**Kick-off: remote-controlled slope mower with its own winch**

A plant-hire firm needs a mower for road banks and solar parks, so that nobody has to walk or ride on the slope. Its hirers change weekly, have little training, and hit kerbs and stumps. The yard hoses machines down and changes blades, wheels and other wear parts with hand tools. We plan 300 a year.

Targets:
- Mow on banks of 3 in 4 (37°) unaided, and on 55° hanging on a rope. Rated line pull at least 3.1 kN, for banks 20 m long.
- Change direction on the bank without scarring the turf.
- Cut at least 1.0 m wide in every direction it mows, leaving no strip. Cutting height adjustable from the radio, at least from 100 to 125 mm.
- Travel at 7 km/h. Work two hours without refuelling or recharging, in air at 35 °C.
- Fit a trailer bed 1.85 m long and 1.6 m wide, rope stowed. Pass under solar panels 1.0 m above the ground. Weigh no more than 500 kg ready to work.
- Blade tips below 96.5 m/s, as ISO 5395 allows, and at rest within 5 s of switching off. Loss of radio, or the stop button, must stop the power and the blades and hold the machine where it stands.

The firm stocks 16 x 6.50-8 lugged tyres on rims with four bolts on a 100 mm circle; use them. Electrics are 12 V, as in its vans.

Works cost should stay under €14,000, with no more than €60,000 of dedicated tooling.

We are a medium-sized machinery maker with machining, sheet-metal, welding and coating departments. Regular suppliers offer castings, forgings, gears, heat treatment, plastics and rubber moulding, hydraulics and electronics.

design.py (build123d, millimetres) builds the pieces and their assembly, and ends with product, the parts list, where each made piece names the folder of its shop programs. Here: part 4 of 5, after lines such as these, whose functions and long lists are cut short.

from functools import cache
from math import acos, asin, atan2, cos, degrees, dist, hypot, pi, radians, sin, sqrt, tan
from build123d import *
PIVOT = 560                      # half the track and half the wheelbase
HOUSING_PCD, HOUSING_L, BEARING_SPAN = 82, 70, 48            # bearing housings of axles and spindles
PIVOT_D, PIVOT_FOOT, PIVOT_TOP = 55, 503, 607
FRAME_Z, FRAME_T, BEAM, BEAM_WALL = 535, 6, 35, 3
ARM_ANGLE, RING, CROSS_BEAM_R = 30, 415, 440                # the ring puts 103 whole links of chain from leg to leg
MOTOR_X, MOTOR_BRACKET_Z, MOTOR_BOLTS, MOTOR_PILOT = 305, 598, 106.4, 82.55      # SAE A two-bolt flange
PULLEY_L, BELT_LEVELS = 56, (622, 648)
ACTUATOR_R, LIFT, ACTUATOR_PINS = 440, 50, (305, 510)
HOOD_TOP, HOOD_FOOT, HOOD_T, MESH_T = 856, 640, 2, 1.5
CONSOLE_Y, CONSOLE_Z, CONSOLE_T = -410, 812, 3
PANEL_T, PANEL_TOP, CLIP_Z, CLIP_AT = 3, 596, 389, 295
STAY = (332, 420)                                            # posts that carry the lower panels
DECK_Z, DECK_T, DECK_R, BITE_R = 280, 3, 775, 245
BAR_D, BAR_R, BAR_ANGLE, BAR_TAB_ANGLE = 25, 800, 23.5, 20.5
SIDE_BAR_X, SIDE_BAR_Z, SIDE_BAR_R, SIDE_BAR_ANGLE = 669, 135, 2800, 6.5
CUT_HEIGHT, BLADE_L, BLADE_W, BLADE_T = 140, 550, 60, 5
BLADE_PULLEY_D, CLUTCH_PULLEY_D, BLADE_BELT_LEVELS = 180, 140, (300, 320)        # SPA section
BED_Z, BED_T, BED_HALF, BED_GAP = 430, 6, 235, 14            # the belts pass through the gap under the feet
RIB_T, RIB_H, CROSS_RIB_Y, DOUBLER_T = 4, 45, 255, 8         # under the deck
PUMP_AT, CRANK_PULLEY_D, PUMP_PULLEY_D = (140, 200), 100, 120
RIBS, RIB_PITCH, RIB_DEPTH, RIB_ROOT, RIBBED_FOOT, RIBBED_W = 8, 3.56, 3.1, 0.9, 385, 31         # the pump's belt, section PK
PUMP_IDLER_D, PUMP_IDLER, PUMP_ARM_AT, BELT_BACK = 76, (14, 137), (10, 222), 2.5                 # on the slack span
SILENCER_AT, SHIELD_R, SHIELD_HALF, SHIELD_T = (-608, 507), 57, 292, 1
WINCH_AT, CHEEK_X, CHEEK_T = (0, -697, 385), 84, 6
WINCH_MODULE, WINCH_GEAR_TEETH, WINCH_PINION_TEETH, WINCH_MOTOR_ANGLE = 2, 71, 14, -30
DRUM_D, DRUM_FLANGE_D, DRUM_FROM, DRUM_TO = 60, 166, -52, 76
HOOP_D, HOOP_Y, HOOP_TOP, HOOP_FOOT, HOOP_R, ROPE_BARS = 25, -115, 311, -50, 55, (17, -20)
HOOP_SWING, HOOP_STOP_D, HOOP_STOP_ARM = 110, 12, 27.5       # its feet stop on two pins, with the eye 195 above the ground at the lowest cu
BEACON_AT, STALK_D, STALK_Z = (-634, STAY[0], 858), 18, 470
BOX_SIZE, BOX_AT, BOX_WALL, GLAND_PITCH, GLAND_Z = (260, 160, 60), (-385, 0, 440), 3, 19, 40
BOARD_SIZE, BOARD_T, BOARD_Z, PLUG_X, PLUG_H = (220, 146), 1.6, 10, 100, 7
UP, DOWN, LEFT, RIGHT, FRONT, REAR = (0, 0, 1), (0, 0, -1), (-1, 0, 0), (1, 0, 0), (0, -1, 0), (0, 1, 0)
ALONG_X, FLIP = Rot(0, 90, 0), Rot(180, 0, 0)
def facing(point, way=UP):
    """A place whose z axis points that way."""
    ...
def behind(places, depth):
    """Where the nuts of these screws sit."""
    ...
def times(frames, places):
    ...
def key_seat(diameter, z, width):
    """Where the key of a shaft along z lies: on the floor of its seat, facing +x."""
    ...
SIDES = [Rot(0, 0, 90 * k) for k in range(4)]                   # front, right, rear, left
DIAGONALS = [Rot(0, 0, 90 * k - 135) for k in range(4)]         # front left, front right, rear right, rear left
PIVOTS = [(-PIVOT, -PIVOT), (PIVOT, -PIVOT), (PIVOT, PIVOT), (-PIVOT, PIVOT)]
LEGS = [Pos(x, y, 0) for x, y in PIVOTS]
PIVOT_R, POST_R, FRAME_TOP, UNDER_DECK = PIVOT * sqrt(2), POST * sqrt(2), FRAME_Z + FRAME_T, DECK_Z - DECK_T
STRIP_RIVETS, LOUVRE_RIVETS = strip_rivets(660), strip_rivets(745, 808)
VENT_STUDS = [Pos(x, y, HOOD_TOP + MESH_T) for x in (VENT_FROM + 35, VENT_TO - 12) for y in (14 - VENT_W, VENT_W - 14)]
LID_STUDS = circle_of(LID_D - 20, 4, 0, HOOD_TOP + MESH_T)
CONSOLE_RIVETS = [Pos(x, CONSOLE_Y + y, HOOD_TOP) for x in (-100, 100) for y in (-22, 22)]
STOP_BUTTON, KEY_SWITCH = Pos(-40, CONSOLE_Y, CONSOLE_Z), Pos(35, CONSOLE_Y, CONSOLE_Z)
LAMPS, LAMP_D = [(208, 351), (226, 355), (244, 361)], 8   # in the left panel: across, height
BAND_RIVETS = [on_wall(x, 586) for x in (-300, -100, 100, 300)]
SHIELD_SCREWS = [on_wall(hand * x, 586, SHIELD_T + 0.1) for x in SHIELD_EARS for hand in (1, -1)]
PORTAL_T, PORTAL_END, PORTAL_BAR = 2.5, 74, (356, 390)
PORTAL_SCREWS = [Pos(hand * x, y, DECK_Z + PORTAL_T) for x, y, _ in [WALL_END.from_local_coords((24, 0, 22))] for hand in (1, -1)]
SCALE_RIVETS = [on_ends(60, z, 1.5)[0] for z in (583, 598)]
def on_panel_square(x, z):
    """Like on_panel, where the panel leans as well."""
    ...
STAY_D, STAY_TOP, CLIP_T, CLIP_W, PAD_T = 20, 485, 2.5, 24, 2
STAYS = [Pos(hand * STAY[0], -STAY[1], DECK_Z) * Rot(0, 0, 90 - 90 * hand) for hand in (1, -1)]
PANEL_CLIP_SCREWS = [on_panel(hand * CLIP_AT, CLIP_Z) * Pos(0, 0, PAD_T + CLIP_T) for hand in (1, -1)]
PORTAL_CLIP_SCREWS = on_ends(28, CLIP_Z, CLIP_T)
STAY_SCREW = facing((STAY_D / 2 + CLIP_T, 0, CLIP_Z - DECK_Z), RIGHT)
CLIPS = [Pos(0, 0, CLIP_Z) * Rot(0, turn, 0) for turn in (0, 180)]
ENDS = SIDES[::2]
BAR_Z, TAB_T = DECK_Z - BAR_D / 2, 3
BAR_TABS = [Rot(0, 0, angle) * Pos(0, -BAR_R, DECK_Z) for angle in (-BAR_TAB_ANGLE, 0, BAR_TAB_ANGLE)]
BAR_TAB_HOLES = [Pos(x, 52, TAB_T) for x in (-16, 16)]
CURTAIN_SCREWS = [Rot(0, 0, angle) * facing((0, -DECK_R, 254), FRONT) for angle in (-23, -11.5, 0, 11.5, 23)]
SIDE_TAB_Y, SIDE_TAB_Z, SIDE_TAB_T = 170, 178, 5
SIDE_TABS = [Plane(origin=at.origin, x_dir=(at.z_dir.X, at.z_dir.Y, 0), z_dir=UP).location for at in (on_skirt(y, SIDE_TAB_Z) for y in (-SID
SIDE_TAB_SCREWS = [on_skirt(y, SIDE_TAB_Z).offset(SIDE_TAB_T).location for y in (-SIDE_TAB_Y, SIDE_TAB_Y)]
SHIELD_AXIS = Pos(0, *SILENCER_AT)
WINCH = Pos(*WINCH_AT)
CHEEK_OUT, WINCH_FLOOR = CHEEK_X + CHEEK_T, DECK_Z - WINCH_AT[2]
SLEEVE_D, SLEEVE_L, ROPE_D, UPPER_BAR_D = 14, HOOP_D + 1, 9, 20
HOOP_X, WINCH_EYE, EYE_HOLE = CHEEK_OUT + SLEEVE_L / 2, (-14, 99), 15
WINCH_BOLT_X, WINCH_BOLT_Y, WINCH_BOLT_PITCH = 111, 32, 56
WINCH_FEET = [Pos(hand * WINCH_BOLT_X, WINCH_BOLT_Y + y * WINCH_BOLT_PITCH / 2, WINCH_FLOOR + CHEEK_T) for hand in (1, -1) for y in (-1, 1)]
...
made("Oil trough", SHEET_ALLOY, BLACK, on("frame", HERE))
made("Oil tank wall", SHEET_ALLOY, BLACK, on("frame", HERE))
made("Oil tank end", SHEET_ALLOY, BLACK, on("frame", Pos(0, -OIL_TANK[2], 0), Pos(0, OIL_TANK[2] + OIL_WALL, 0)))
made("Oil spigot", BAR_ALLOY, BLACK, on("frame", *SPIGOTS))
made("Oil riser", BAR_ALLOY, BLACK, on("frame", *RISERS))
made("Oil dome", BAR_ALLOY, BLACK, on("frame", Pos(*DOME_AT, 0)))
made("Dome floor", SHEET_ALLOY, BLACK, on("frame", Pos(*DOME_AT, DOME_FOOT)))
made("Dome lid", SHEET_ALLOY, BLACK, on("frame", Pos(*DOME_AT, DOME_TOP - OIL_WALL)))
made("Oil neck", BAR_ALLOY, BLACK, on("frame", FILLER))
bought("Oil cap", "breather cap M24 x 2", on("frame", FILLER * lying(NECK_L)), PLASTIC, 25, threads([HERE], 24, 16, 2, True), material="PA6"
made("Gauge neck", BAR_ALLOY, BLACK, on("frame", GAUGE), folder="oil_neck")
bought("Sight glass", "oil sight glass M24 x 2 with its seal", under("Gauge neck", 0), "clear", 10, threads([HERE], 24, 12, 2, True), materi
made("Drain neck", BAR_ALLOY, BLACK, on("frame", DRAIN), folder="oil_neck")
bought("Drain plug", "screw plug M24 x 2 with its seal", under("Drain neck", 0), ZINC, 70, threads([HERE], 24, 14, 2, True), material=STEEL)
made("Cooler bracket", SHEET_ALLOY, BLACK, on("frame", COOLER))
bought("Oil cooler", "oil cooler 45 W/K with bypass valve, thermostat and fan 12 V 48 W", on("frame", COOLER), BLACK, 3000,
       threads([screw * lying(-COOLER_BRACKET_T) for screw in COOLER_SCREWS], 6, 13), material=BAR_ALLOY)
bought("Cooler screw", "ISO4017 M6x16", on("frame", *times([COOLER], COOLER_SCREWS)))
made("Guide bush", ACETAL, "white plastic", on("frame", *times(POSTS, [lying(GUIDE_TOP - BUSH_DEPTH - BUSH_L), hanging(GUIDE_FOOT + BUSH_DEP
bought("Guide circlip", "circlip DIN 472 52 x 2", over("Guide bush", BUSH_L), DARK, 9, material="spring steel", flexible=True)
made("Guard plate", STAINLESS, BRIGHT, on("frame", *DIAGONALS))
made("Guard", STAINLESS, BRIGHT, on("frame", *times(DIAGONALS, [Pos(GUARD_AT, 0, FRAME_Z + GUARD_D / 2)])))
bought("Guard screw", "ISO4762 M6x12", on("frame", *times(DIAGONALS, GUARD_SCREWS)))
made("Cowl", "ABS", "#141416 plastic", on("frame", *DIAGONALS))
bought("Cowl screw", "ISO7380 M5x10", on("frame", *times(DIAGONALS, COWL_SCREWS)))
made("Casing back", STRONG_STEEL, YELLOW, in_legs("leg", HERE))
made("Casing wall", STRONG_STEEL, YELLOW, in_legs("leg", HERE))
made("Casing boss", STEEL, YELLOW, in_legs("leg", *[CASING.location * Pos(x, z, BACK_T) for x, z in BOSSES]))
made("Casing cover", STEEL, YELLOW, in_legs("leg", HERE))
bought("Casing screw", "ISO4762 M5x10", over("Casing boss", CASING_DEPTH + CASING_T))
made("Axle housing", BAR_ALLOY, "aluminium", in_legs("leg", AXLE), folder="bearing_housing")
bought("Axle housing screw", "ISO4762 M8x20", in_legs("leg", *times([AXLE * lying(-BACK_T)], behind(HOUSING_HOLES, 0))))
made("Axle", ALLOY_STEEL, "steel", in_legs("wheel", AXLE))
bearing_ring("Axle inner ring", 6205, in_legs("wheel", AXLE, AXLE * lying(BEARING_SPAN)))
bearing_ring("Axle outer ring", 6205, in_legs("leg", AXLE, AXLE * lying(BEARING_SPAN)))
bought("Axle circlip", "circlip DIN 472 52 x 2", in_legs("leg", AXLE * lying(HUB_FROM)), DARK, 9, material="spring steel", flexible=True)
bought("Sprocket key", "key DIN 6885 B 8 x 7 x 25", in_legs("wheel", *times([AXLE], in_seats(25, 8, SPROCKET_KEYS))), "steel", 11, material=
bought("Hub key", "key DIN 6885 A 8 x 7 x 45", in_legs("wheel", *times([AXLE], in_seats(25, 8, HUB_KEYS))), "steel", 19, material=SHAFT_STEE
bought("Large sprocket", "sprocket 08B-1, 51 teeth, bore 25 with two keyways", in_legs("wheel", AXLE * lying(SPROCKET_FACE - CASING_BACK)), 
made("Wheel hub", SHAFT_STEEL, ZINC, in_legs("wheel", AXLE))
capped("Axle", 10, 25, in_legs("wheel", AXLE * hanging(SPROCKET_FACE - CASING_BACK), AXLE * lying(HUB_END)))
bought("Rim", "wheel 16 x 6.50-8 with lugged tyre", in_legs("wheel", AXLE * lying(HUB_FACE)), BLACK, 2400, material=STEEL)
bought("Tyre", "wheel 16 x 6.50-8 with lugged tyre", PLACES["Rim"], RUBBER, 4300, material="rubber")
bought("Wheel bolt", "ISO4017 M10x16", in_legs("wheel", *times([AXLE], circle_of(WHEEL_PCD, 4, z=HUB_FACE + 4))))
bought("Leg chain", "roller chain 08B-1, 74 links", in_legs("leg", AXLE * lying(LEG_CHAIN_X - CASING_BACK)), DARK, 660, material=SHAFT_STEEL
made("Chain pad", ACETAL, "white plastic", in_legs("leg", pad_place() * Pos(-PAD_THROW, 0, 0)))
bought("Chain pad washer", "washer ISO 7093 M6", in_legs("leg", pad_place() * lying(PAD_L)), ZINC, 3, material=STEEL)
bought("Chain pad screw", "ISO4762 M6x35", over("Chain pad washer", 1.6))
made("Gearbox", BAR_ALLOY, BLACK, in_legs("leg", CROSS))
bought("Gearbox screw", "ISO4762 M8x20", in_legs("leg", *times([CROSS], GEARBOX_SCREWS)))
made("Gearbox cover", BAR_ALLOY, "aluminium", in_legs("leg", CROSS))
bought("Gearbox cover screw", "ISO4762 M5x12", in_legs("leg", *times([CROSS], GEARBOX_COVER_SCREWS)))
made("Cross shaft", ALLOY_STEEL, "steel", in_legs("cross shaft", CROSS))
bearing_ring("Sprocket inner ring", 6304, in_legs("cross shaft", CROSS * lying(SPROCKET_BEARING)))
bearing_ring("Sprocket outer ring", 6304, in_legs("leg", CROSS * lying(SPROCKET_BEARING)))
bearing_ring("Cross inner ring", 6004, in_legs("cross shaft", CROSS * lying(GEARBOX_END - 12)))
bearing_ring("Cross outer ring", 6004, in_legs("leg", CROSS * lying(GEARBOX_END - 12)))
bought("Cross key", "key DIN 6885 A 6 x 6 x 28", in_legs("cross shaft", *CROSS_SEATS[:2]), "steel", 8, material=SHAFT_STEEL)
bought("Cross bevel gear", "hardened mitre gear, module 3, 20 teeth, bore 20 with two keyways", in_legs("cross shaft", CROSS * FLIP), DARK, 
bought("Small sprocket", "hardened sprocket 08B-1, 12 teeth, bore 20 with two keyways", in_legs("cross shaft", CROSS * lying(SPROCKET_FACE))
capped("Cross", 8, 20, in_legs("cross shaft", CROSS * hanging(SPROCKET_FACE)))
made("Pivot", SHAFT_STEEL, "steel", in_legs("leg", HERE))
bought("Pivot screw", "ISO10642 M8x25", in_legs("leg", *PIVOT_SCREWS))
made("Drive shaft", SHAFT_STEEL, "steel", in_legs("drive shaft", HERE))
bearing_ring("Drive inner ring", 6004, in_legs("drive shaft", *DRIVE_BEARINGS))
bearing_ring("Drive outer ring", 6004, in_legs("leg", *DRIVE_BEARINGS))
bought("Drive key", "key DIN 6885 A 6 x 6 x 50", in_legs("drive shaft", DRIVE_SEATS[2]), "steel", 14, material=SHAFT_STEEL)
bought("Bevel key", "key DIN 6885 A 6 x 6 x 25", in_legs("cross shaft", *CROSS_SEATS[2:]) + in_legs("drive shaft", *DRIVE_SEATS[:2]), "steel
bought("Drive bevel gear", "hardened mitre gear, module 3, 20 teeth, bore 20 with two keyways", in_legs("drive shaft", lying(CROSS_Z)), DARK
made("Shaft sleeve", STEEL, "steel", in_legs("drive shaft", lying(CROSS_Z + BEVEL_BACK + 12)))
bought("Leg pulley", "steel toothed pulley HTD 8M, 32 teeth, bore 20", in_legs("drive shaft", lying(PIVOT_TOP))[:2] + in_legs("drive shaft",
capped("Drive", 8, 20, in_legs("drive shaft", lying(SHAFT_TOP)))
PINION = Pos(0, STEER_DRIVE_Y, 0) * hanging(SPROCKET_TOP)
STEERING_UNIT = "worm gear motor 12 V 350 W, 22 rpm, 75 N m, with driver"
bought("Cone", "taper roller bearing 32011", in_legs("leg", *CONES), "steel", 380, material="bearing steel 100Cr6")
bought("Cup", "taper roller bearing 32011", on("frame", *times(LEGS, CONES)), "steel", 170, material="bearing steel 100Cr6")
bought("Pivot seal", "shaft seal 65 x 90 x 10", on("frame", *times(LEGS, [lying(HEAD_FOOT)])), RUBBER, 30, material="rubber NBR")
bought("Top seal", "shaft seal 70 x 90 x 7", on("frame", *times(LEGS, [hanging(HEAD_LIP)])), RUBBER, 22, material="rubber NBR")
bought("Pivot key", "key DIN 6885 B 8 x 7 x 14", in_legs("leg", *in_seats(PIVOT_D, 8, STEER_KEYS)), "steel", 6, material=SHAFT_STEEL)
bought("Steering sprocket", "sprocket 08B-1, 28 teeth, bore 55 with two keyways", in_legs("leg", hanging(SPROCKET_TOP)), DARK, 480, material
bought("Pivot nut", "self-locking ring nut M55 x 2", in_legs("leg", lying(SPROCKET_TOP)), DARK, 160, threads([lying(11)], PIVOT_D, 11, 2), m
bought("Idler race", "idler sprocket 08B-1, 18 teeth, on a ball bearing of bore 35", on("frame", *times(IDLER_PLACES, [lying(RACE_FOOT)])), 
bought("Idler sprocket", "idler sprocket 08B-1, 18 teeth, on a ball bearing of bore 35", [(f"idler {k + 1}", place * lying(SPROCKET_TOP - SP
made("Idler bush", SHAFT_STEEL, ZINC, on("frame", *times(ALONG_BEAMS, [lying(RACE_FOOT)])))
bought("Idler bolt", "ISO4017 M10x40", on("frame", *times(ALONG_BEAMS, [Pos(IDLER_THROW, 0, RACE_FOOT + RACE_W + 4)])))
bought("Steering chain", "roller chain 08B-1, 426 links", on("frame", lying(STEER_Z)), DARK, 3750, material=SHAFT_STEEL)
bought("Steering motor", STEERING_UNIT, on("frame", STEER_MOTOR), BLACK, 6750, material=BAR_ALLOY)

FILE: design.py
bought("Steering motor shaft", STEERING_UNIT, on("steering motor", STEER_MOTOR), "steel", 450, threads([STEER_MOTOR.inverse() * PINION * lying(PINION_L - 0.5)], 10, 26), material=SHAFT_STEEL)
bought("Steering motor bolt", "ISO4017 M10x35", on("frame", *times([STEER_MOTOR], STEER_BOLTS)))
bought("Steering motor washer", "ISO7089 M10", under("Steering motor bolt", 10 + FRAME_T))
bought("Steering motor nut", "ISO7040 M10", over("Steering motor washer", 2))
bought("Steering pinion", "sprocket 08B-1, 13 teeth, bore 25", on("steering motor", PINION), DARK, 205, material=SHAFT_STEEL)
bought("Pinion key", "key DIN 6885 A 8 x 7 x 28", on("steering motor", PINION * key_seat(25, PINION_L / 2, 8)), "steel", 12, material=SHAFT_STEEL)
capped("Pinion", 10, 25, over("Steering pinion", PINION_L))
bought("Sensor", "inductive sensor M12 x 1, 12 V, range 8 mm", on("frame", SENSOR), "brass", 30, threads([lying(45)], 12, 45, 1, True), material="brass C360")
bought("Sensor nut", "ISO4035 M12x1", on("frame", SENSOR * lying(FRAME_TOP - SENSOR.position.Z)))

# Travel motors and lift
TRAVEL_UNIT = "orbital hydraulic motor 50 cm3, SAE A, with a spring-applied disc brake of 200 N m that 10 bar release"
LIFT_UNIT = "linear actuator 12 V 2500 N, stroke 50, self-locking, with limit switches"
PULLEY_FOOT = PIVOT_TOP - MOTOR_BRACKET_Z + FRAME_T
bought("Travel motor", TRAVEL_UNIT, on("frame", *MOTORS), BLACK, 7900, material="cast iron")
bought("Travel motor shaft", TRAVEL_UNIT, in_motors(HERE), "steel", 600, threads([lying(PULLEY_FOOT + PULLEY_L - 0.5)], 10, 26), material=SHAFT_STEEL)
bought("Travel motor washer", "ISO7089 M12", on("frame", *times(MOTORS, MOTOR_BOLT_PLACES)))
bought("Travel motor bolt", "ISO4017 M12x40", over("Travel motor washer", 2.5))
bought("Travel motor nut", "ISO7040 M12", under("Travel motor washer", FRAME_T + 14))
bought("Motor key", "key DIN 6885 A 8 x 7 x 50", in_motors(key_seat(25, PULLEY_FOOT + PULLEY_L / 2, 8)), "steel", 21, material=SHAFT_STEEL)
bought("Motor pulley", "steel toothed pulley HTD 8M, 32 teeth, bore 25", in_motors(lying(PULLEY_FOOT)), DARK, 1770, material=SHAFT_STEEL)
capped("Motor", 10, 25, over("Motor pulley", PULLEY_L))
bought("Travel belt", "toothed belt 1488-8M-20 with carbon cords", on("frame", *[Pos(x, y, BELT_LEVELS[y > 0]) * Rot(0, 0, degrees(atan2(-y, x * MOTOR_X / PIVOT - x))) for x, y in PIVOTS]), RUBBER, 170, material="rubber CR")
bought("Actuator", LIFT_UNIT, on("frame", *LIFTERS), "dark grey paint", 1500, material=BAR_ALLOY)
bought("Actuator rod", LIFT_UNIT, on("deck", *LIFTERS), BRIGHT, 300, material=STAINLESS)
bought("Upper pin", "ISO4017 M10x40", on("frame", *times(LIFTERS, [facing((0, 14, ACTUATOR_PINS[1]), REAR)])))
bought("Lower pin", "ISO4017 M10x40", on("deck", *times(LIFTERS, [facing((0, 14, ACTUATOR_PINS[0]), REAR)])))
bought("Upper pin nut", "ISO7040 M10", under("Upper pin", 28))
bought("Lower pin nut", "ISO7040 M10", under("Lower pin", 28))

# Deck
END_BARS, SIDE_BARS = times(SIDES[1::2], [lying(BAR_Z)]), times(ENDS, [Pos(SIDE_BAR_X - SIDE_BAR_R, 0, SIDE_BAR_Z)])
made("Deck top", STRONG_STEEL, YELLOW, on("deck", HERE))
made("Nose", STRONG_STEEL, YELLOW, on("deck", *ENDS))
made("Skirt", STEEL, YELLOW, on("deck", *ENDS))
made("Right arch", STEEL, YELLOW, on("deck", *ENDS))
made("Left arch", STEEL, YELLOW, on("deck", *ENDS))
made("Cross rib", STRONG_STEEL, YELLOW, on("deck", *times(ENDS, [Pos(0, -CROSS_RIB_Y, 0)])))
made("Winch rib", STRONG_STEEL, YELLOW, on("deck", *[Pos(hand * (CHEEK_X + CHEEK_T / 2), 0, 0) for hand in (1, -1)]))
made("Winch pad", STRONG_STEEL, YELLOW, on("deck", *[Pos(0, WINCH_AT[1] + WINCH_BOLT_Y, UNDER_DECK - DOUBLER_T) * end * Pos(WINCH_BOLT_X, 0, 0) for end in ENDS]))
made("Corner plate", STRONG_STEEL, YELLOW, on("deck", *DIAGONALS))
made("Post socket", STEEL, YELLOW, on("deck", *times(POSTS, [lying(DECK_Z)])))
made("Deck lug", STEEL, YELLOW, on("deck", *times(LIFTERS, [lying(DECK_Z)])))
made("Guide post", STAINLESS, BRIGHT, PLACES["Post socket"])
bought("Post bolt", "ISO4017 M12x30", under("Guide post", DECK_T + DOUBLER_T))
made("Curtain", "rubber", RUBBER, on("deck", *ENDS))
made("Curtain strip", STEEL, ZINC, on("deck", *ENDS))
bought("Curtain screw", "ISO7380 M6x16", on("deck", *times(ENDS, CURTAIN_SCREWS)))
made("End bar", STAINLESS, BRIGHT, on("deck", *END_BARS))
made("Bar tab", STAINLESS, BRIGHT, on("deck", *times(SIDES[2::-2], BAR_TABS)))
bought("Bar screw", "ISO7380 M6x16", on("deck", *times(ENDS, times(BAR_TABS, BAR_TAB_HOLES))))
bought("Bar nut", "ISO7040 M6", under("Bar screw", TAB_T + DECK_T))
made("Side bar", STAINLESS, BRIGHT, on("deck", *SIDE_BARS))
made("Side tab", STAINLESS, BRIGHT, on("deck", *times(ENDS, SIDE_TABS)))
bought("Side screw", "ISO7380 M8x20", on("deck", *times(ENDS, SIDE_TAB_SCREWS)))
bought("Side nut", "ISO7040 M8", under("Side screw", SIDE_TAB_T + DECK_T))
for kind, bars, bow, half in (("End", END_BARS, BAR_R, BAR_ANGLE), ("Side", SIDE_BARS, SIDE_BAR_R, SIDE_BAR_ANGLE)):
    bought(f"{kind} plug", "ribbed plug for tube 25 x 2", on("deck", *times(bars, [Rot(0, 0, hand * half) * facing((bow, 0, 0), (0, hand, 0)) for hand in (1, -1)])), PLASTIC, 3, material="LDPE")

# Blades
BELT_IDLER_UNIT = "spring-loaded belt tensioner 350 N, stroke 60, with a flat pulley 125 x 18 on a ball bearing"
made("Spindle housing", BAR_ALLOY, "aluminium", on("deck", *SPINDLE_PLACES), folder="bearing_housing")
bought("Spindle housing screw", "ISO4762 M8x16", on("deck", *times(SPINDLE_PLACES, behind(HOUSING_HOLES, DECK_T))))
made("Spindle", SHAFT_STEEL, "steel", in_spindles(HERE))
bearing_ring("Spindle inner ring", 6205, in_spindles(HERE, lying(BEARING_SPAN)))
bearing_ring("Spindle outer ring", 6205, on("deck", *times(SPINDLE_PLACES, [HERE, lying(BEARING_SPAN)])))
bought("Spindle circlip", "circlip DIN 472 52 x 2", over("Spindle housing", HUB_FROM), DARK, 9, material="spring steel", flexible=True)
bought("Spindle key", "key DIN 6885 A 8 x 7 x 22", in_spindles(*[key_seat(25, z, 8) for z in SPINDLE_KEYS]), "steel", 9, material=SHAFT_STEEL)
made("Pulley spacer", STEEL, ZINC, in_spindles(lying(-PULLEY_SPACER)))
made("Blade pulley", BAR_ALLOY, "aluminium", in_spindles(hanging(-PULLEY_SPACER))[:2] + in_spindles(lying(SPINDLE_TOP))[2:])
capped("Spindle", 10, 25, in_spindles(hanging(SPINDLE_TOP)))
made("Blade carrier", STEEL, ZINC, in_spindles(HERE))
bought("Blade pin", "ISO2338 8x16", in_spindles(*times(BLADE_PINS, [lying(BLADE_Z + BLADE_T - 16)])))
made("Blade", "wear steel 450 HB", DARK, in_spindles(hanging(BLADE_Z + BLADE_T)))
capped("Blade", 10, 30, under("Blade", 0))
bought("Blade belt", "wrapped mower V belt SPA 1982 with aramid cords, for a back idler", on("deck", *[end * lying(z) for end, z in zip(ENDS, BLADE_BELT_LEVELS)]), RUBBER, 240, material="rubber CR")
bought("Belt tensioner", BELT_IDLER_UNIT, on("deck", *TENSIONERS), "aluminium", 900, material=BAR_ALLOY)
bought("Belt idler", BELT_IDLER_UNIT, [(f"belt idler {k + 1}", end * Pos(*BLADE_IDLER, z)) for k, (end, z) in enumerate(zip(ENDS, BLADE_BELT_LEVELS))], ZINC, 550, material=STEEL)
bought("Tensioner bolt", "ISO4017 M8x80", on("deck", *TENSIONER_BOLTS))
bought("Belt idler nut", "ISO7040 M8", under("Tensioner bolt", TENSIONER_H + DECK_T))
made("Belt cover", STEEL, BLACK, on("deck", HERE))
bought("Belt cover screw", "ISO7380 M6x16", on("deck", *BELT_COVER_BOLTS))
bought("Belt cover nut", "ISO7040 M6", under("Belt cover screw", BELT_COVER_T + DECK_T))

# Engine and hydraulics
ENGINE = lying(BED_Z)
ENGINE_UNIT = "petrol engine, V twin 726 cm3, 17.9 kW, with 12 V solenoid starter, 20 A alternator and a magneto that stops when its wire is earthed"
CLUTCH_UNIT = "electromagnetic blade clutch with brake, 12 V 48 W"
PUMP_UNIT, SERVO_UNIT = "variable hydraulic piston pump 16 cm3 with charge pump and relief valves", "rotary servo 12 V 24 W, 12 N m, spring-centred"
made("Engine bed", STEEL, BLACK, on("deck", HERE))
made("Hanger", STEEL, BLACK, on("deck", *HANGERS))
bought("Bed grommet", "oval grommet 56 x 32 for 6 mm plate", on("deck", *[Plane((hand * BED_HALF, y, z), REAR, (hand, 0, 0)).location for hand in (1, -1) for y, z in BED_SLOTS]), RUBBER, 4, material="rubber NBR")
bought("Hanger grommet", "oval grommet 56 x 32 for 6 mm plate", on("deck", *times(HANGERS, [Plane((BED_T / 2, -HOSE_Y, HOSE_Z), REAR, RIGHT).location])), RUBBER, 4, material="rubber NBR")
made("Torque tab", STEEL, BLACK, on("deck", HERE))
bought("Torque bolt", "ISO4017 M6x20", on("deck", *TORQUE_BOLTS))
bought("Torque nut", "ISO7040 M6", under("Torque bolt", BED_T + TORQUE_TAB_T))
bought("Bed bolt", "ISO4017 M10x40", on("deck", *BED_BOLTS))
made("Bed spacer", STEEL, ZINC, over("Bed bolt", -BED_T - BED_GAP))
bought("Bed nut", "ISO7040 M10", under("Bed spacer", DECK_T))
bought("Engine", ENGINE_UNIT, on("deck", ENGINE), "#202022 paint", 38400,
       threads([lying(-BED_Z) * bolt * lying(-BED_T) for bolt in ENGINE_BOLTS], 10, 25) + threads([lying(-BED_Z) * bolt * lying(-8) for bolt in EXHAUST_BOLTS], 8, 18)
       + threads([lying(-BED_Z) * THROTTLE * screw * lying(-3) for screw in UNIT_SCREWS], 5, 12), material="aluminium A380")
bought("Crankshaft", ENGINE_UNIT, on("crankshaft", ENGINE), "steel", 1600, threads([hanging(304.5 - BED_Z)], CRANK_THREAD[0], 30, CRANK_THREAD[1]), material=SHAFT_STEEL)
bought("Engine bolt", "ISO4017 M10x25", on("deck", *ENGINE_BOLTS))
bought("Throttle servo", "sealed throttle servo 12 V 12 W for the carburettor's shaft; the end of its travel shuts the choke", on("deck", THROTTLE), PLASTIC, 240, material="PA6")
bought("Throttle screw", "ISO4762 M5x12", on("deck", *times([THROTTLE], UNIT_SCREWS)))
bought("Crank key", "square key 6.35 x 100", on("crankshaft", ENGINE * key_seat(25.4, -65, CRANK_KEY)), "steel", 31, material=SHAFT_STEEL)
made("Crank pulley", BAR_ALLOY, "aluminium", on("crankshaft", lying(RIBBED_FOOT)))
bought("Clutch", CLUTCH_UNIT, on("crankshaft", HERE), ZINC, 4800, material=STEEL)
bought("Clutch coil", CLUTCH_UNIT, on("deck", HERE), DARK, 1700, material=STEEL)
bought("Crank washer", "hardened clutch washer 11.5 x 36 x 5", on("crankshaft", hanging(304)), DARK, 36, material=ALLOY_STEEL)
bought("Crank bolt", "hexagon bolt 7/16-20 UNF x 1 1/4, grade 8", over("Crank washer", 5), ZINC, 36, threads([HERE], CRANK_THREAD[0], 31.75, CRANK_THREAD[1], True), material="bolt steel 23MnB4")
bought("Pump", PUMP_UNIT, on("deck", PUMP), "aluminium", 5500, threads([bolt * lying(-BED_T) for bolt in PUMP_BOLTS], 10, 20)
       + threads([SERVO * screw * lying(-6) for screw in SERVO_SCREWS], 6, 13) + threads([lying(130)], 20, 14, 1.5), material="aluminium A380")
bought("Pump shaft", PUMP_UNIT, on("pump", PUMP), "steel", 500, threads([hanging(RIBBED_FOOT + 0.5 - BED_Z)], 8, 22), material=SHAFT_STEEL)
bought("Swash shaft", PUMP_UNIT, on("swash plate", PUMP * SERVO), "steel", 70, material=SHAFT_STEEL)
bought("Pump flange bolt", "ISO4017 M10x25", on("deck", *times([PUMP], PUMP_BOLTS)))
bought("Pump key", "key DIN 6885 A 6 x 6 x 32", on("pump", PUMP * key_seat(20, PUMP_KEY[0], 6)), "steel", 9, material=SHAFT_STEEL)
made("Pump pulley", BAR_ALLOY, "aluminium", on("pump", Pos(*PUMP_AT, RIBBED_FOOT)))
capped("Pump", 8, 20, under("Pump pulley", 0))
bought("Pump belt", "ribbed V belt 8PK 840", on("deck", lying(PUMP_BELT_Z)), RUBBER, 135, material="rubber EPDM")
PUMP_IDLER_UNIT = "automatic belt tensioner 35 N m with a smooth pulley 76 x 31"
bought("Pump tensioner", PUMP_IDLER_UNIT, on("deck", HERE), "aluminium", 620, threads([Pos(*PUMP_ARM_AT, BED_Z - BED_T)], 10, 22), material="aluminium A380")
bought("Pump idler", PUMP_IDLER_UNIT, on("pump idler", Pos(*PUMP_IDLER, PUMP_BELT_Z)), DARK, 330, material=STEEL)
bought("Pump tensioner bolt", "ISO4017 M10x25", on("deck", Pos(*PUMP_ARM_AT, BED_Z)))
bought("Oil filter", "spin-on oil filter M20 x 1.5", on("deck", PUMP * lying(130)), "white paint", 380, threads([HERE], 20, 12, 1.5, True), material=STEEL)
bought("Servo", SERVO_UNIT, on("deck", PUMP * SERVO), PLASTIC, 650, material=BAR_ALLOY)
bought("Servo shaft", SERVO_UNIT, on("swash plate", PUMP * SERVO), "steel", 33, material=SHAFT_STEEL)
bought("Servo screw", "ISO4762 M6x16", on("deck", *times([PUMP * SERVO], SERVO_SCREWS)))
bought("Valve block", "valve block with a 50:50 flow divider and combiner, skid, winch and brake solenoid valves, 12 V 3 x 20 W, a charge pressure shuttle, a tank port and a 110 bar relief valve for the winch", on("deck", VALVE), "aluminium", 4400,
       threads([screw * lying(-DECK_T) for screw in VALVE_SCREWS], 8, 18), material=BAR_ALLOY)
bought("Valve screw", "ISO4017 M8x16", on("deck", *times([VALVE], VALVE_SCREWS)))
bought("Silencer", "exhaust silencer for a V twin, with two lugs M8", on("deck", HERE), "#3a3632 paint", 4300, threads([lug * FLIP for lug in SILENCER_LUGS], 8, 16), material=STAINLESS)
made("Silencer stay", STAINLESS, BRIGHT, on("deck", *SILENCER_STAYS))
bought("Silencer bolt", "ISO4017 M8x16", on("deck", *behind(SILENCER_LUGS, SILENCER_STAY_T)))
bought("Silencer stay screw", "ISO7380 M8x16", over("Silencer stay", SILENCER_STAY_T))
bought("Silencer stay nut", "ISO7040 M8", under("Silencer stay", 0.2 + PORTAL_T))
bought("Exhaust bolt", "ISO4762 M8x20", on("deck", *EXHAUST_BOLTS))
made("Tank tray", SHEET_ALLOY, BLACK, on("deck", HERE))
bought("Tray bolt", "ISO4017 M8x20", on("deck", *TRAY_BOLTS))
bought("Tray nut", "ISO7040 M8", under("Tray bolt", TRAY_T + DECK_T))
made("Fuel tank", "HDPE", PLASTIC, on("deck", HERE))
bought("Fuel filler", "spin-weld filler neck M48 x 3", on("deck", FUEL_NECK), PLASTIC, 18, threads([lying(20)], FILLER_THREAD[0], 17, FILLER_THREAD[1], True), material="HDPE")
bought("Fuel cap", "sealed screw cap M48 x 3 with gasket and a relief valve for 0.2 bar", over("Fuel filler", 20), "#c0281e plastic", 45, threads([HERE], FILLER_THREAD[0], 15, FILLER_THREAD[1]), material="PA6")
bought("Fuel vent", "roll-over vent valve in a push-in rubber grommet 20", on("deck", FUEL_VENT), RUBBER, 22, material="rubber NBR")
bought("Fuel strainer", "weighted pick-up strainer 24", on("deck", STRAINER), "brass", 50, material="brass C360")
bought("Fuel outlet", "push-in tank outlet 12 with a bead", on("deck", FUEL_OUTLET), RUBBER, 12, material="rubber NBR")
made("Tank strap", STAINLESS, BRIGHT, on("deck", HERE))
bought("Strap screw", "ISO4762 M6x12", on("deck", *STRAP_SCREWS))
bought("Strap nut", "ISO7040 M6", under("Strap screw", STRAP_T + TRAY_T))

# Electrics
BOX_UNIT = "sealed aluminium box 260 x 160 x 68, IP65"
bought("Battery", "sealed lead battery 12 V 22 Ah", on("deck", BATTERY), PLASTIC, 6400, material="ABS")
made("Battery tray", STEEL, BLACK, on("deck", BATTERY))
made("Battery strap", STEEL, BLACK, on("deck", BATTERY))
bought("Battery screw", "ISO4762 M6x10", on("deck", *times([BATTERY], BATTERY_SCREWS)))
made("Box stand", STEEL, BLACK, on("deck", HERE))
bought("Stand bolt", "ISO4017 M8x20", on("deck", *STAND_BOLTS))
bought("Stand nut", "ISO7040 M8", under("Stand bolt", STAND_T + DECK_T))
bought("Control box", BOX_UNIT, on("deck", BOX), "grey paint", 820, threads(times(BOX_CORNERS, [lying(BOX_SIZE[2]), FLIP]), 5, 15)
       + threads([Pos(x, y, BOARD_Z) for x, y in BOARD_HOLES], 3, 7.5) + threads(GLANDS, 12, BOX_WALL, 1.5), material="aluminium A380")
bought("Control box lid", "gasketed lid for the box 260 x 160", over("Control box", BOX_SIZE[2]), "grey paint", 480, material="aluminium A380")
bought("Box screw", "ISO4762 M5x16", on("deck", *times([BOX], behind(BOX_CORNERS, STAND_T))))
bought("Lid screw", "ISO4762 M5x20", on("deck", *times([BOX * lying(BOX_SIZE[2] + 8)], BOX_CORNERS)))
made("Control board", "FR4", "green plastic", over("Control box", BOARD_Z))
bought("Board screw", "ISO4762 M3x8", on("deck", *[BOX * Pos(x, y, BOARD_Z + BOARD_T) for x, y in BOARD_HOLES]))
bought("Gland", "GLAND M12", on("deck", *times([BOX], GLANDS)))

bought("Fuse box", "fuse box 12 V with a 40 A and a 30 A fuse and a minus bar", on("deck", FUSE_BOX), PLASTIC, 120, material="PA6")
bought("Contactor", "contactor 12 V 80 A, coil 4 W", on("deck", CONTACTOR), PLASTIC, 220, material="PA6")
bought("Receiver", "radio receiver 434 MHz, 12 V 1 W, with CAN output", on("deck", RECEIVER), "grey plastic", 130, material="ABS")
bought("Unit screw", "ISO4762 M5x8", on("deck", *times([FUSE_BOX, CONTACTOR, RECEIVER], UNIT_SCREWS)))

# Winch
TO_PINION = 90 + WINCH_MOTOR_ANGLE
DRUM, WINCH_SHAFT = WINCH * ALONG_X * Rot(0, 0, TO_PINION), WINCH * WINCH_MOTOR * Rot(0, 0, TO_PINION)
WINCH_UNIT = "orbital hydraulic motor 50 cm3, 62 N m, splined shaft 6 x 13 x 16, with load-holding valves and a spring-applied disc brake of 120 N m that its own pressure releases"
HOOK_UNIT = "steel screw-gate carabiner 12 x 110, 50 kN"
HOOP, HOOK = WINCH * Pos(0, HOOP_Y, 0), WINCH * Pos(-CHEEK_X - CHEEK_T / 2, WINCH_EYE[0], WINCH_EYE[1] + (EYE_HOLE - HOOK_D) / 2 - 0.25)
made("Right cheek", STRONG_STEEL, YELLOW, on("deck", WINCH))
made("Left cheek", STRONG_STEEL, YELLOW, on("deck", WINCH))
made("Gear guard", STEEL, YELLOW, on("deck", WINCH))
made("Hoop stop", STRONG_STEEL, YELLOW, on("deck", *times([WINCH], HOOP_STOPS)))
bought("Cheek plug", "snap-in blanking plug 25", on("deck", WINCH * facing((-CHEEK_OUT, *CHEEK_HOLE), LEFT)), PLASTIC, 3, material="LDPE")
bought("Winch bolt", "ISO4017 M8x20", on("deck", *times([WINCH], WINCH_FEET)))
made("Winch cap", BAR_ALLOY, YELLOW, on("deck", *times([WINCH], CAPS)))
bought("Winch cap screw", "ISO7380 M6x16", on("deck", *times([WINCH], times(CAPS, behind(CAP_HOLES, CHEEK_T)))))
bearing_ring("Drum outer ring", 6205, over("Winch cap", -3))
bearing_ring("Drum inner ring", 6205, on("drum", *[place for _, place in PLACES["Drum outer ring"]]))
made("Drum", STRONG_STEEL, ZINC, on("drum", DRUM))
made("Drum flange", STEEL, GOLD, on("drum", DRUM * lying(DRUM_FROM - DRUM_FLANGE_T), DRUM * lying(DRUM_TO)))
bought("Gear pin", "ISO2338 8x24", on("drum", *times([DRUM * lying(GEAR_FROM + GEAR_W - 12)], GEAR_PINS)))
made("Winch gear", ALLOY_STEEL, DARK, on("drum", DRUM * lying(GEAR_FROM)))
made("Gear spacer", STEEL, ZINC, on("drum", DRUM * lying(-JOURNAL)))
bought("Rope", "fibre rope 9 mm, 25 m, 40 kN", on("drum", DRUM), "#d8202c plastic", 1250, material="HDPE")
bought("Winch motor", WINCH_UNIT, on("deck", WINCH * WINCH_MOTOR), BLACK, 3000, threads(WINCH_MOTOR_HOLES, 6, 14), material="cast iron")
bought("Winch motor shaft", WINCH_UNIT, on("winch motor", WINCH_SHAFT), "steel", 200, threads([lying(PINION_FROM + GEAR_W)], 6, 16), material=SHAFT_STEEL)
bought("Winch motor screw", "ISO7380 M6x16", on("deck", *times([WINCH * WINCH_MOTOR * lying(CHEEK_T)], WINCH_MOTOR_HOLES)))
made("Winch pinion", ALLOY_STEEL, DARK, on("winch motor", WINCH_SHAFT * lying(PINION_FROM)))
bought("Winch pinion washer", "washer ISO 7093 M6", over("Winch pinion", GEAR_W), ZINC, 3, material=STEEL)
bought("Winch pinion screw", "ISO7380 M6x16", over("Winch pinion washer", 1.6))
made("Hoop", STRONG_STEEL, GOLD, on("hoop", HOOP))
made("Rope eye", STEEL, GOLD, on("hoop", HOOP * lying(HOOP_TOP + HOOP_D / 2)))
made("Upper rope bar", SHAFT_STEEL, GOLD, on("hoop", HOOP * lying(ROPE_BARS[0]) * ALONG_X))
made("Lower rope bar", ALLOY_STEEL, GOLD, on("deck", HOOP * lying(ROPE_BARS[1]) * ALONG_X))
made("Hoop sleeve", SHAFT_STEEL, GOLD, [(body, HOOP * facing((hand * CHEEK_OUT, 0, z), (hand, 0, 0))) for body, z in zip(("hoop", "deck"), ROPE_BARS) for hand in (1, -1)])
bought("Hoop washer", "washer ISO 7093 M8", over("Hoop sleeve", SLEEVE_L), ZINC, 6, material=STEEL)
bought("Hoop bolt", "ISO4017 M8x45", over("Hoop washer", 2))
bought("Hoop plug", "ribbed plug for tube 25 x 2", on("hoop", *[HOOP * Pos(hand * HOOP_X, 0, HOOP_FOOT) * FLIP for hand in (1, -1)]), PLASTIC, 3, material="LDPE")
bought("Hook", HOOK_UNIT, on("deck", HOOK), ZINC, 180, material=ALLOY_STEEL)
bought("Hook gate", HOOK_UNIT, on("deck", HOOK * Pos(-HOOK_R, 0, HOOK_R)), ZINC, 65, material=ALLOY_STEEL)

# Panels, shield and beacon
PANEL_SIDES = SIDES[1:]
made("Stay", STRONG_STEEL, GOLD, on("deck", *times(SIDES, STAYS)))
bought("Stay bolt", "ISO4017 M10x30", under("Stay", DECK_T + DOUBLER_T))
made("Portal", STEEL, BLACK, on("deck", HERE))
bought("Portal bolt", "ISO7380 M8x16", on("deck", *PORTAL_SCREWS))
bought("Portal nut", "ISO7040 M8", under("Portal bolt", PORTAL_T + DECK_T))
made("Height scale", SHEET_ALLOY, YELLOW, on("deck", HERE))
bought("Scale rivet", "RIVET 4x4", on("deck", *SCALE_RIVETS))
made("Portal clip", STAINLESS, BRIGHT, on("deck", *CLIPS))
bought("Portal clip screw", "ISO7380 M6x12", on("deck", *PORTAL_CLIP_SCREWS))
bought("Portal clip nut", "ISO7040 M6", under("Portal clip screw", CLIP_T + PORTAL_T))
made("Shield", STAINLESS, "chrome", on("deck", HERE))
made("Shield end", STAINLESS, "chrome", on("deck", *[SHIELD_AXIS * Plane.YZ.offset(x).location for x in (-SHIELD_HALF, SHIELD_HALF - SHIELD_T)]))
bought("Shield screw", "ISO7380 M6x12", on("deck", *SHIELD_SCREWS))
bought("Shield nut", "ISO7040 M6", under("Shield screw", SHIELD_T + 0.1 + PORTAL_T))
made("Service panel", "ABS", "#141416 plastic", on("deck", PANEL_SIDES[0]))
made("Lower panel", "ABS", "#141416 plastic", on("deck", PANEL_SIDES[1]))
made("Lamp panel", "ABS", "#141416 plastic", on("deck", PANEL_SIDES[2]))
bought("Status lamp", "snap-in LED indicator 8 mm, green, 12 V 0.2 W", on("deck", *[PANEL_SIDES[2] * on_panel_square(*lamp) * lying(0.03) for lamp in LAMPS]), "#20d060 plastic", 3, material="PA6")
made("Panel band", SHEET_ALLOY, BLACK, on("deck", *PANEL_SIDES))
bought("Band rivet", "RIVET 4x5.1", on("deck", *times(PANEL_SIDES, BAND_RIVETS)))
made("Panel clip", STAINLESS, BRIGHT, on("deck", *times(PANEL_SIDES, CLIPS)))
bought("Panel screw", "ISO7380 M6x16", on("deck", *times(PANEL_SIDES, PANEL_CLIP_SCREWS)))
bought("Panel pad", "rubber washer 6.4 x 14 x 2", over("Panel screw", -CLIP_T - PAD_T), RUBBER, 1, material="rubber EPDM")
bought("Panel nut", "ISO7040 M6", under("Panel screw", CLIP_T + PAD_T + PANEL_T))
bought("Stay screw", "ISO7380 M6x16", on("deck", *times(times(SIDES, STAYS), [STAY_SCREW])))
made("Stalk", STRONG_STEEL, GOLD, on("deck", Pos(0, STAY[0], 0)))
bought("Stalk grommet", "ribbed cable bush 10 x 6", on("deck", Pos(STALK_INLET, STAY[0], 0) * hanging(STALK_Z - STALK_D / 2)), RUBBER, 1, material="rubber EPDM")
made("Cage floor", STEEL, GOLD, on("deck", Pos(*BEACON_AT)))
made("Cage rod", STEEL, GOLD, on("deck", *times([Pos(*BEACON_AT)], CAGE_RODS)))
made("Cage roof", STEEL, GOLD, over("Cage floor", CAGE_H - CAGE_T))
bought("Beacon", "LED beacon 12 V 6 W, amber", over("Cage floor", CAGE_T), "#ff7010 plastic", 150, threads(BEACON_SCREWS, 4, 10), material="PC")
bought("Beacon screw", "ISO4762 M4x10", on("deck", *times([Pos(*BEACON_AT)], BEACON_SCREWS)))

# Hood
made("Hood top", SHEET_ALLOY, YELLOW, on("deck", HERE))
made("Right strip", SHEET_ALLOY, YELLOW, on("deck", *SIDES))
made("Left strip", SHEET_ALLOY, YELLOW, on("deck", *SIDES))
made("Hood mesh", SHEET_ALLOY, BLACK, on("deck", *SIDES))
made("Louvre", SHEET_ALLOY, BLACK, on("deck", *DIAGONALS))
made("Hood vent", SHEET_ALLOY, BLACK, on("deck", *DIAGONALS))
made("Hood lid", SHEET_ALLOY, YELLOW, on("deck", HERE))
made("Console", SHEET_ALLOY, BLACK, on("deck", HERE))
bought("Hood rivet", "RIVET 4x3.5", on("deck", *times(SIDES, STRIP_RIVETS)))
bought("Vent stud", "quarter-turn stud 5 x 12", on("deck", *times(DIAGONALS, VENT_STUDS), *LID_STUDS), ZINC, 3, threads([lying(-MESH_T)], 5, 12 - MESH_T, male=True), material=STEEL)
bought("Vent socket", "self-clinching socket for a quarter-turn stud 5", under("Vent stud", MESH_T + HOOD_T), ZINC, 8, threads([lying(10)], 5, 11.9), material=STEEL)
bought("Louvre rivet", "RIVET 4x5", on("deck", *times(SIDES, LOUVRE_RIVETS)))
bought("Console rivet", "RIVET 4x5", on("deck", *CONSOLE_RIVETS))
bought("Stop button", "latching emergency stop switch 22 mm, 12 V 6 A, opening", on("deck", STOP_BUTTON), "#d01818 plastic", 60, threads([HERE], 22.2, 20, 1.5, True), material="PA6")
bought("Key switch", "key switch 22 mm, 12 V 6 A", on("deck", KEY_SWITCH), PLASTIC, 70, threads([HERE], 22.2, 20, 1.5, True), material="PA6")

bought("Switch nut", "ring nut for a 22 mm switch", under("Stop button", CONSOLE_T) + under("Key switch", CONSOLE_T), PLASTIC, 3, threads([lying(6)], 22.2, 6, 1.5), material="PA6")
bought("Hood washer", "ISO7089 M10", on("deck", *times(POSTS, [lying(HOOD_TOP)])))
bought("Hood bolt", "ISO4017 M10x20", over("Hood washer", 2))


def copies(name):
    return [f"{name}-{k + 1}" for k in range(len(PLACES[name]))]


def placed(name, piece):
    return [place * piece for _, place in PLACES[name]]


def joins(how, one, other):
    """Joins the copies of two pieces in turn; the rarer piece takes as many of the other as fall to it."""
    a, b = copies(one), copies(other)
    count = max(len(a), len(b))
    return [[a[k * len(a) // count], b[k * len(b) // count], how] for k in range(count)]


def coming(way, travel, then=()):
    return {"path": [xyz(Vector(way) * travel), *map(xyz, then)]} if then else {"from": xyz(way), "travel": travel}


def put(name, travel=40, way=UP, only=slice(None), together=None, world=False, then=()):
    """Steps that bring copies of a piece in from a way of their own; together names the other part of a bought unit."""
    steps = {}
    for k, (_, place) in list(enumerate(PLACES[name]))[only]:
        direction = tuple(xyz(way if world else (place * Pos(way)).position - place.position))
        step = steps.setdefault((direction, together and k), {"put": [], **coming(direction, travel, then)})
        step["put"] += [f"{piece}-{k + 1}" for piece in (name, together) if piece]
    return list(steps.values())


def share(k, each=1):
    return slice(k * each, (k + 1) * each)


def one(k):
    return share(k)


def aside(name, way, travel, *steps, then=()):
    """A group that is built aside and then put in as one."""
    return [{"group": name, "steps": [step for some in steps for step in some]}, {"put": [f"@{name}"], **coming(way, travel, then)}]


def laid(name, how="wound", only=slice(None)):
    return [{"put": [copy], "in_place": how} for copy in copies(name)[only]]


def leg_steps(k):
    corner, first, second = CORNERS[k], one(2 * k), one(2 * k + 1)
    return aside(f"{corner} leg", DOWN, 220,
                 put("Casing back", only=one(k)), put("Casing wall", 50, LEFT, one(k)), put("Casing boss", 50, UP, share(k, len(BOSSES))),
                 aside(f"{corner} axle", RIGHT, 60, put("Axle", only=one(k)), put("Axle inner ring", 60, DOWN, first, "Axle outer ring"), put("Axle inner ring", 70, UP, second, "Axle outer ring"),
                       put("Sprocket key", 12, UP, share(k, 2)), put("Hub key", 12, UP, share(k, 2)), put("Axle housing", 110, DOWN, one(k)), put("Axle circlip", 55, UP, one(k)), put("Wheel hub", 55, UP, one(k)),
                       put("Axle cap", 30, UP, second), put("Axle bolt", 30, UP, second)),
                 put("Axle housing screw", 50, UP, share(k, 4)), put("Large sprocket", 50, DOWN, one(k)), put("Axle cap", 30, UP, first), put("Axle bolt", 40, UP, first),
                 aside(f"{corner} gearbox", RIGHT, 40, put("Gearbox", only=one(k)),
                       aside(f"{corner} cross shaft", RIGHT, 160, put("Cross shaft", only=one(k)), put("Bevel key", 12, UP, share(k, 2)), put("Cross bevel gear", 80, UP, one(k)),
                             put("Sprocket inner ring", 60, DOWN, one(k), "Sprocket outer ring"), put("Cross inner ring", 20, UP, one(k), "Cross outer ring"), put("Cross key", 12, UP, share(k, 2))),
                       put("Gearbox cover", 30, UP, one(k)), put("Gearbox cover screw", 20, UP, share(k, 4)),
                       aside(f"{corner} pivot", UP, 40, put("Drive shaft", only=one(k)), put("Bevel key", 12, UP, share(len(LEGS) + k, 2)), put("Drive bevel gear", 190, UP, one(k)),
                             put("Drive inner ring", 160, UP, first, "Drive outer ring"), put("Shaft sleeve", 150, UP, one(k)), put("Pivot", 170, UP, one(k)),
                             put("Drive inner ring", 75, UP, second, "Drive outer ring")),
                       put("Pivot screw", 40, UP, share(k, 4))),
                 put("Gearbox screw", 50, UP, share(k, 4)), put("Small sprocket", 50, DOWN, one(k)), put("Cross cap", 30, UP, one(k)), put("Cross bolt", 40, UP, one(k)),
                 laid("Leg chain", only=one(k)), put("Chain pad", 50, UP, one(k)), put("Chain pad washer", 20, UP, one(k)), put("Chain pad screw", 50, UP, one(k)),
                 put("Casing cover", 20, LEFT, one(k)), put("Casing screw", 20, UP, share(k, len(BOSSES))))


def travel_steps(k):
    """The belts go on with their pulleys, so they need not pass over a flange."""
    side, legs = ("left", "right")[k], slice(0, 4, 3) if k == 0 else slice(1, 3)
    return (aside(f"{side} travel motor", UP, 220, put("Motor bridge", only=one(k)), put("Travel motor", 110, DOWN, one(k), "Travel motor shaft"), put("Travel motor washer", only=share(k, 2)),
                  put("Travel motor bolt", 45, only=share(k, 2)), put("Travel motor nut", 19, only=share(k, 2), then=[(150, 0, 0)]), put("Motor key", 12, only=one(k)))
            + aside(f"{side} belts", UP, 170, put("Motor pulley", only=one(k)), put("Leg pulley", 70, only=legs, world=True), laid("Travel belt", only=legs)))


def frame_steps():
    lower, upper = slice(0, None, 2), slice(1, None, 2)
    return aside("frame", UP, 700,
                 put("Frame plate"), put("Steering head"), put("Guide tube", 220), put("Ring beam"), put("Arm beam", way=UP, world=True), put("Cross beam"), put("Gusset", 20, DOWN), put("Arm cap"),
                 put("Steering bridge"), put("Idler boss"), put("Frame lug"), put("Cowl tab", way=UP, world=True),
                 put("Oil tank wall", 20, RIGHT), put("Drain neck"), put("Oil trough", 160, DOWN), put("Oil tank end", 20, DOWN), put("Oil spigot", 10), put("Oil riser"), put("Cooler bracket"),
                 aside("oil dome", UP, 20, put("Oil dome"), put("Gauge neck", 10, then=[(0, 0, 140)]), put("Dome floor", 20, DOWN), put("Dome lid"), put("Oil neck")),
                 put("Oil cap"), put("Sight glass"), put("Drain plug"), put("Guide bush"), put("Guide circlip"),
                 *[aside(f"{corner} guard", DOWN, 40, put("Guard plate", only=one(k)), put("Guard", only=one(k))) for k, corner in enumerate(CORNERS)], put("Guard screw", 60),
                 put("Sensor", 80), put("Sensor nut", 50), put("Cone", 40, DOWN, lower, "Cup"), put("Pivot seal", 20, DOWN),
                 *[leg_steps(k) for k in range(4)],
                 put("Cone", 110, DOWN, upper, "Cup"), put("Pivot key", 6, then=[(0, 0, 90)]), put("Top seal", 90, DOWN), put("Steering sprocket", 90, DOWN), put("Pivot nut", 80),
                 put("Idler race", together="Idler sprocket"), put("Idler bush"), put("Idler bolt", 45),
                 aside("steering drive", UP, 90, put("Steering motor", together="Steering motor shaft"), put("Pinion key", 12), put("Steering pinion"), put("Pinion cap"), put("Pinion bolt")),
                 put("Steering motor bolt"), put("Steering motor washer", 22), put("Steering motor nut", 22, then=[(0, -120, 0)]), laid("Steering chain"),
                 put("Drive key", 12), travel_steps(0), travel_steps(1), put("Motor cap"), put("Motor bolt"), put("Drive cap"), put("Drive bolt"),
                 put("Bridge washer"), put("Bridge bolt"), put("Bridge nut washer"), put("Bridge nut"), put("Oil cooler", 120), put("Cooler screw", 20),
                 put("Actuator", 40, DOWN, together="Actuator rod"), put("Upper pin", 45), put("Upper pin nut", 15),
                 put("Rim", 110, together="Tyre"), put("Wheel bolt", 90))


def blade_steps():
    spindles = [aside(f"{quarter} spindle", DOWN, 80, put("Spindle", only=one(k)), put("Spindle inner ring", 80, DOWN, one(2 * k), "Spindle outer ring"),
                      put("Spindle inner ring", 90, UP, one(2 * k + 1), "Spindle outer ring"), put("Spindle housing", 130, DOWN, one(k)), put("Spindle circlip", 80, UP, one(k)),
                      put("Pulley spacer", 60, DOWN, one(k)), put("Spindle key", 12, UP, share(k, 2)), put("Blade carrier", 80, UP, one(k)), put("Blade pin", 20, UP, share(k, 2)))
                for k, quarter in enumerate(QUARTERS)]
    return [*spindles, put("Spindle housing screw"), put("Blade pulley", 50, world=True), put("Spindle cap"), put("Spindle bolt"),
            put("Belt tensioner", 70, together="Belt idler", world=True), put("Tensioner bolt", 90), put("Belt idler nut")]


def engine_steps():
    return aside("engine", UP, 100,
                 put("Engine bed"), put("Hanger", 20, DOWN), put("Bed grommet", 12), put("Hanger grommet", 12), put("Torque tab", 20, DOWN), put("Torque bolt"), put("Torque nut"),
                 put("Engine", 140, together="Crankshaft"), put("Engine bolt"), put("Crank key", 12), put("Crank pulley", 130, DOWN),
                 put("Clutch", 110, DOWN, together="Clutch coil"), put("Crank washer"), put("Crank bolt"),
                 aside("pump", UP, 250, [{"put": ["Pump-1", "Pump shaft-1", "Swash shaft-1"]}], put("Servo", together="Servo shaft"), put("Servo screw"), put("Oil filter")),
                 put("Pump flange bolt"), put("Pump key", 12), put("Pump pulley", 40, DOWN), put("Pump cap"), put("Pump bolt"),
                 put("Pump tensioner", 70, DOWN, together="Pump idler"), put("Pump tensioner bolt"), laid("Pump belt"), put("Throttle servo"), put("Throttle screw"),
                 put("Battery tray"), put("Battery", 100), put("Battery strap", 180), put("Battery screw"))


def winch_steps():
    def fasten(bar):
        return [put(name, 50, only=share(bar, 2)) for name in ("Hoop sleeve", "Hoop washer", "Hoop bolt")]
    right, left = one(0), one(1)
    return aside("winch", FRONT, 250,
                 put("Left cheek"), put("Gear guard", way=RIGHT), put("Hoop stop", only=left), put("Cheek plug"), put("Winch cap", only=left), put("Winch cap screw", only=share(1, 3)),
                 put("Winch motor", 40, DOWN, together="Winch motor shaft"), put("Winch motor screw"), put("Winch pinion"), put("Winch pinion washer"), put("Winch pinion screw"),
                 aside("drum", RIGHT, 60, put("Drum"), put("Drum flange", 60, DOWN, one(0)), put("Drum flange", 40, UP, one(1)), laid("Rope"), put("Gear pin", 60, DOWN), put("Winch gear", 50, DOWN),
                       put("Gear spacer", 30, DOWN), put("Drum inner ring", 30, together="Drum outer ring")),
                 aside("right cheek", RIGHT, 30, put("Right cheek"), put("Hoop stop", only=right), put("Winch cap", only=right), put("Winch cap screw", only=share(0, 3))),
                 put("Lower rope bar", way=FRONT), aside("hoop", FRONT, 60, put("Hoop"), put("Rope eye"), put("Hoop plug", 15), put("Upper rope bar", way=FRONT), *fasten(0)), *fasten(1),
                 [{"put": ["Hook-1"], "turn": {"at": xyz((HOOK * lying(HOOK_R)).position), "axis": list(REAR), "angle": -110}, **coming(UP, 30)}], put("Hook gate", 30, LEFT))


def box_steps():
    return aside("control box", UP, 60,
                 put("Box stand"), put("Control box"), put("Box screw"), put("Gland", 15), put("Control board", 70), put("Board screw", 60), put("Control box lid"), put("Lid screw"),
                 put("Fuse box"), put("Contactor"), put("Receiver"), put("Unit screw"))


def hood_steps():
    return aside("hood", UP, 260,
                 put("Hood top"), put("Right strip", 20, DOWN), put("Left strip", 20, DOWN), put("Hood mesh", 230, DOWN), put("Louvre", 200, DOWN), put("Vent socket", 15),
                 aside("console", DOWN, 60, put("Console"), put("Stop button", 60), put("Key switch", 60), put("Switch nut", 50)),
                 put("Hood rivet", 15), put("Louvre rivet", 15), put("Console rivet", 15), put("Hood vent"), put("Hood lid"), put("Vent stud", 15))


def order():
    """The endless V belts lie slack round their pulleys before the torque tab and the bed are bolted; they are listed where they are tensioned"""
    outward = [FRONT, RIGHT, REAR, LEFT]
    bars = [aside(f"{QUARTERS[2 - 2 * k]} bar", UP, 30, put("End bar", only=one(k)), put("Bar tab", only=share(k, 3)), put("End plug", 15, only=share(k, 2))) for k in range(2)]
    bars += [aside(f"{QUARTERS[1 + 2 * k]} bar", outward[1 + 2 * k], 30, put("Side bar", only=one(k)), put("Side tab", only=share(k, 2)), put("Side plug", 15, only=share(k, 2))) for k in range(2)]
    panels = [aside(f"{QUARTERS[k + 1]} panel", outward[k + 1], 30, put(("Service panel", "Lower panel", "Lamp panel")[k]), put("Status lamp", 30) if k == 2 else [], put("Panel band", 90, FRONT, one(k)),
                    put("Band rivet", 15, only=share(k, 4)), put("Panel pad", 10, only=share(k, 2)), put("Panel clip", 20, FRONT, share(k, 2)),
                    put("Panel screw", 20, only=share(k, 2)), put("Panel nut", 15, only=share(k, 2)), then=[(0, -15, 0), (-200, 0, 0)] if k == 2 else [(0, 0, 12), Vector(outward[k + 1]) * 300]) for k in range(3)]
    steps = [put("Deck top"), put("Nose", 20, DOWN), put("Skirt", 20, DOWN), put("Right arch", 170, DOWN), put("Left arch", 170, DOWN), put("Post socket"), put("Deck lug"),
             put("Cross rib", 170, DOWN), put("Winch rib", 170, DOWN), put("Winch pad", 170, DOWN), put("Corner plate", 170, DOWN),
             put("Curtain", 180, DOWN), put("Curtain strip", 180, DOWN), put("Curtain screw", 20), *bars, put("Bar screw"), put("Bar nut", 15), put("Side screw", 25), put("Side nut", 15),
             *blade_steps(), put("Bed spacer"), engine_steps(), put("Bed bolt", 45), put("Bed nut"), laid("Blade belt"),
             put("Belt cover", 70, then=[(0, -300, 0)]), put("Belt cover screw", 20), put("Belt cover nut"), put("Valve block"), put("Valve screw"),
             put("Tank tray", 60, REAR), put("Tray bolt", 25), put("Tray nut"),
             aside("fuel tank", UP, 60, put("Fuel tank"), put("Fuel filler"), put("Fuel outlet"), put("Fuel vent", 50),
                   put("Fuel strainer", 20, world=True, then=[(0, FUEL_NECK.position.Y - STRAINER.position.Y - 3.5, 0), (0, 0, 440)]), put("Fuel cap")),
             put("Tank strap", 220), put("Strap screw", 15), put("Strap nut", 15),
             box_steps(), put("Stand bolt", 25), put("Stand nut"),
             put("Guide post"), put("Post bolt"), frame_steps(), put("Lower pin", 45, only=one(0), then=[(0, -500, 0)]), put("Lower pin", 45, only=one(1)), put("Lower pin nut", 15),
             *[put("Stay", 100, outward[k // 2], one(k), world=True) for k in range(8) if k != 7],
             aside("portal", UP, 12, put("Portal"), put("Height scale", 20, FRONT), put("Scale rivet", 15), put("Portal clip", 20, FRONT), put("Portal clip screw", 20), put("Portal clip nut", 15), then=[(0, -300, 0)]),
             put("Portal bolt", 20), put("Portal nut"), aside("silencer", FRONT, 350, put("Silencer"), put("Silencer stay", 20, DOWN), put("Silencer bolt", 20)),
             put("Exhaust bolt", 25, then=[(0, 0, -65), (0, -500, 0)]), put("Silencer stay screw", 20), put("Silencer stay nut", 15),
             aside("shield", FRONT, 120, put("Shield"), put("Shield end", 60, RIGHT)), put("Shield screw", 20), put("Shield nut", 15),
             winch_steps(), put("Winch bolt", 21),
             aside("beacon", LEFT, 100, put("Stay", only=one(7)), put("Stalk", way=LEFT), put("Cage floor"), put("Cage rod"), put("Cage roof"), put("Stalk grommet", 15), put("Beacon", 90, LEFT), put("Beacon screw", 15)),
             put("Stay bolt"), *panels, put("Stay screw", 20), put("Blade", 12, DOWN), put("Blade cap"), put("Blade bolt"),
             put("Cowl", 200), put("Cowl screw", 15), hood_steps(), put("Hood washer"), put("Hood bolt")]
    return [step for some in steps for step in some]


def hinge(name, on_body, place, **more):
    return {"name": name, "type": "hinge", "on": on_body, "moves": name, "at": xyz(place.position), "axis": xyz(Plane(place).z_dir), **more}


def belted(follows, drive, follower, driver, belt, **more):
    return {"follows": follows, "drive": drive, "between": [follower, driver], "belt": belt, **more}


def joints():
    found = [{"name": "cut height", "type": "slide", "on": "frame", "moves": "deck", "at": [0, 0, DECK_Z], "axis": list(UP), "range": [-LIFT, 0]}]
    for corner, leg in zip(CORNERS, LEGS):
        found += [hinge(f"{corner} leg", "frame", leg * lying(FRAME_Z)), hinge(f"{corner} wheel", f"{corner} leg", leg * AXLE * lying(HUB_FACE)),
                  hinge(f"{corner} cross shaft", f"{corner} leg", leg * CROSS), hinge(f"{corner} drive shaft", f"{corner} leg", leg * lying(FRAME_Z))]
    found += [hinge(body, "frame", place) for name in ("Travel motor shaft", "Steering motor shaft", "Idler sprocket") for body, place in PLACES[name]]
    found += [hinge(body, "deck", place) for name in ("Crankshaft", "Blade", "Belt idler", "Pump shaft", "Pump idler", "Drum", "Winch motor shaft") for body, place in PLACES[name]]
    # The rope swings the hoop into line with its pull; wound in and hooked back, it holds the hoop upright against the cheeks.
    found.append(hinge("hoop", "deck", HOOP * facing((0, 0, ROPE_BARS[1]), RIGHT), range=[0, HOOP_SWING], holds_by="load"))
    return found + [hinge("swash plate", "deck", PUMP * SERVO, range=[-20, 20])]


def couples():
    found = [{"follows": "winch motor", "drive": "drum", "ratio": -WINCH_GEAR_TEETH / WINCH_PINION_TEETH, "between": ["Winch pinion-1", "Winch gear-1"]},
             belted("pump", "crankshaft", "Pump pulley-1", "Crank pulley-1", "Pump belt-1"),
             belted("pump idler", "crankshaft", "Pump idler-1", "Crank pulley-1", "Pump belt-1", crossed=True),
             belted("steering motor", "front left leg", "Steering pinion-1", "Steering sprocket-1", "Steering chain-1", crossed=True)]
    found += [belted(f"{corner} leg", "front left leg", f"Steering sprocket-{k + 1}", "Steering sprocket-1", "Steering chain-1") for k, corner in enumerate(CORNERS) if k]
    found += [belted(f"idler {k + 1}", "front left leg", f"Idler sprocket-{k + 1}", "Steering sprocket-1", "Steering chain-1", crossed=y < RING) for k, (_, y) in enumerate(IDLERS)]
    found += [belted(f"{quarter} blade", "crankshaft", f"Blade pulley-{k + 1}", "Clutch-1", f"Blade belt-{k // 2 + 1}") for k, quarter in enumerate(QUARTERS)]
    found += [belted(f"belt idler {k}", "crankshaft", f"Belt idler-{k}", "Clutch-1", f"Blade belt-{k}", crossed=True) for k in (1, 2)]
    for k, corner in enumerate(CORNERS):
        n, side = k + 1, corner.split()[1]
        train = [(f"{corner} wheel", f"Large sprocket-{n}"), (f"{corner} cross shaft", f"Small sprocket-{n}"), (f"{corner} cross shaft", f"Cross bevel gear-{n}"),
                 (f"{corner} drive shaft", f"Drive bevel gear-{n}"), (f"{corner} drive shaft", f"Leg pulley-{n}"), (f"{side} motor", f"Motor pulley-{1 + (side == 'right')}")]
        for stage, means in enumerate(({"belt": f"Leg chain-{n}"}, {"ratio": 1}, {"belt": f"Travel belt-{n}"})):
            (drive, driver), (follows, follower) = train[2 * stage:2 * stage + 2][::1 if k < 2 else -1]
            found.append({"follows": follows, "drive": drive, "between": [follower, driver], **means})
    return found
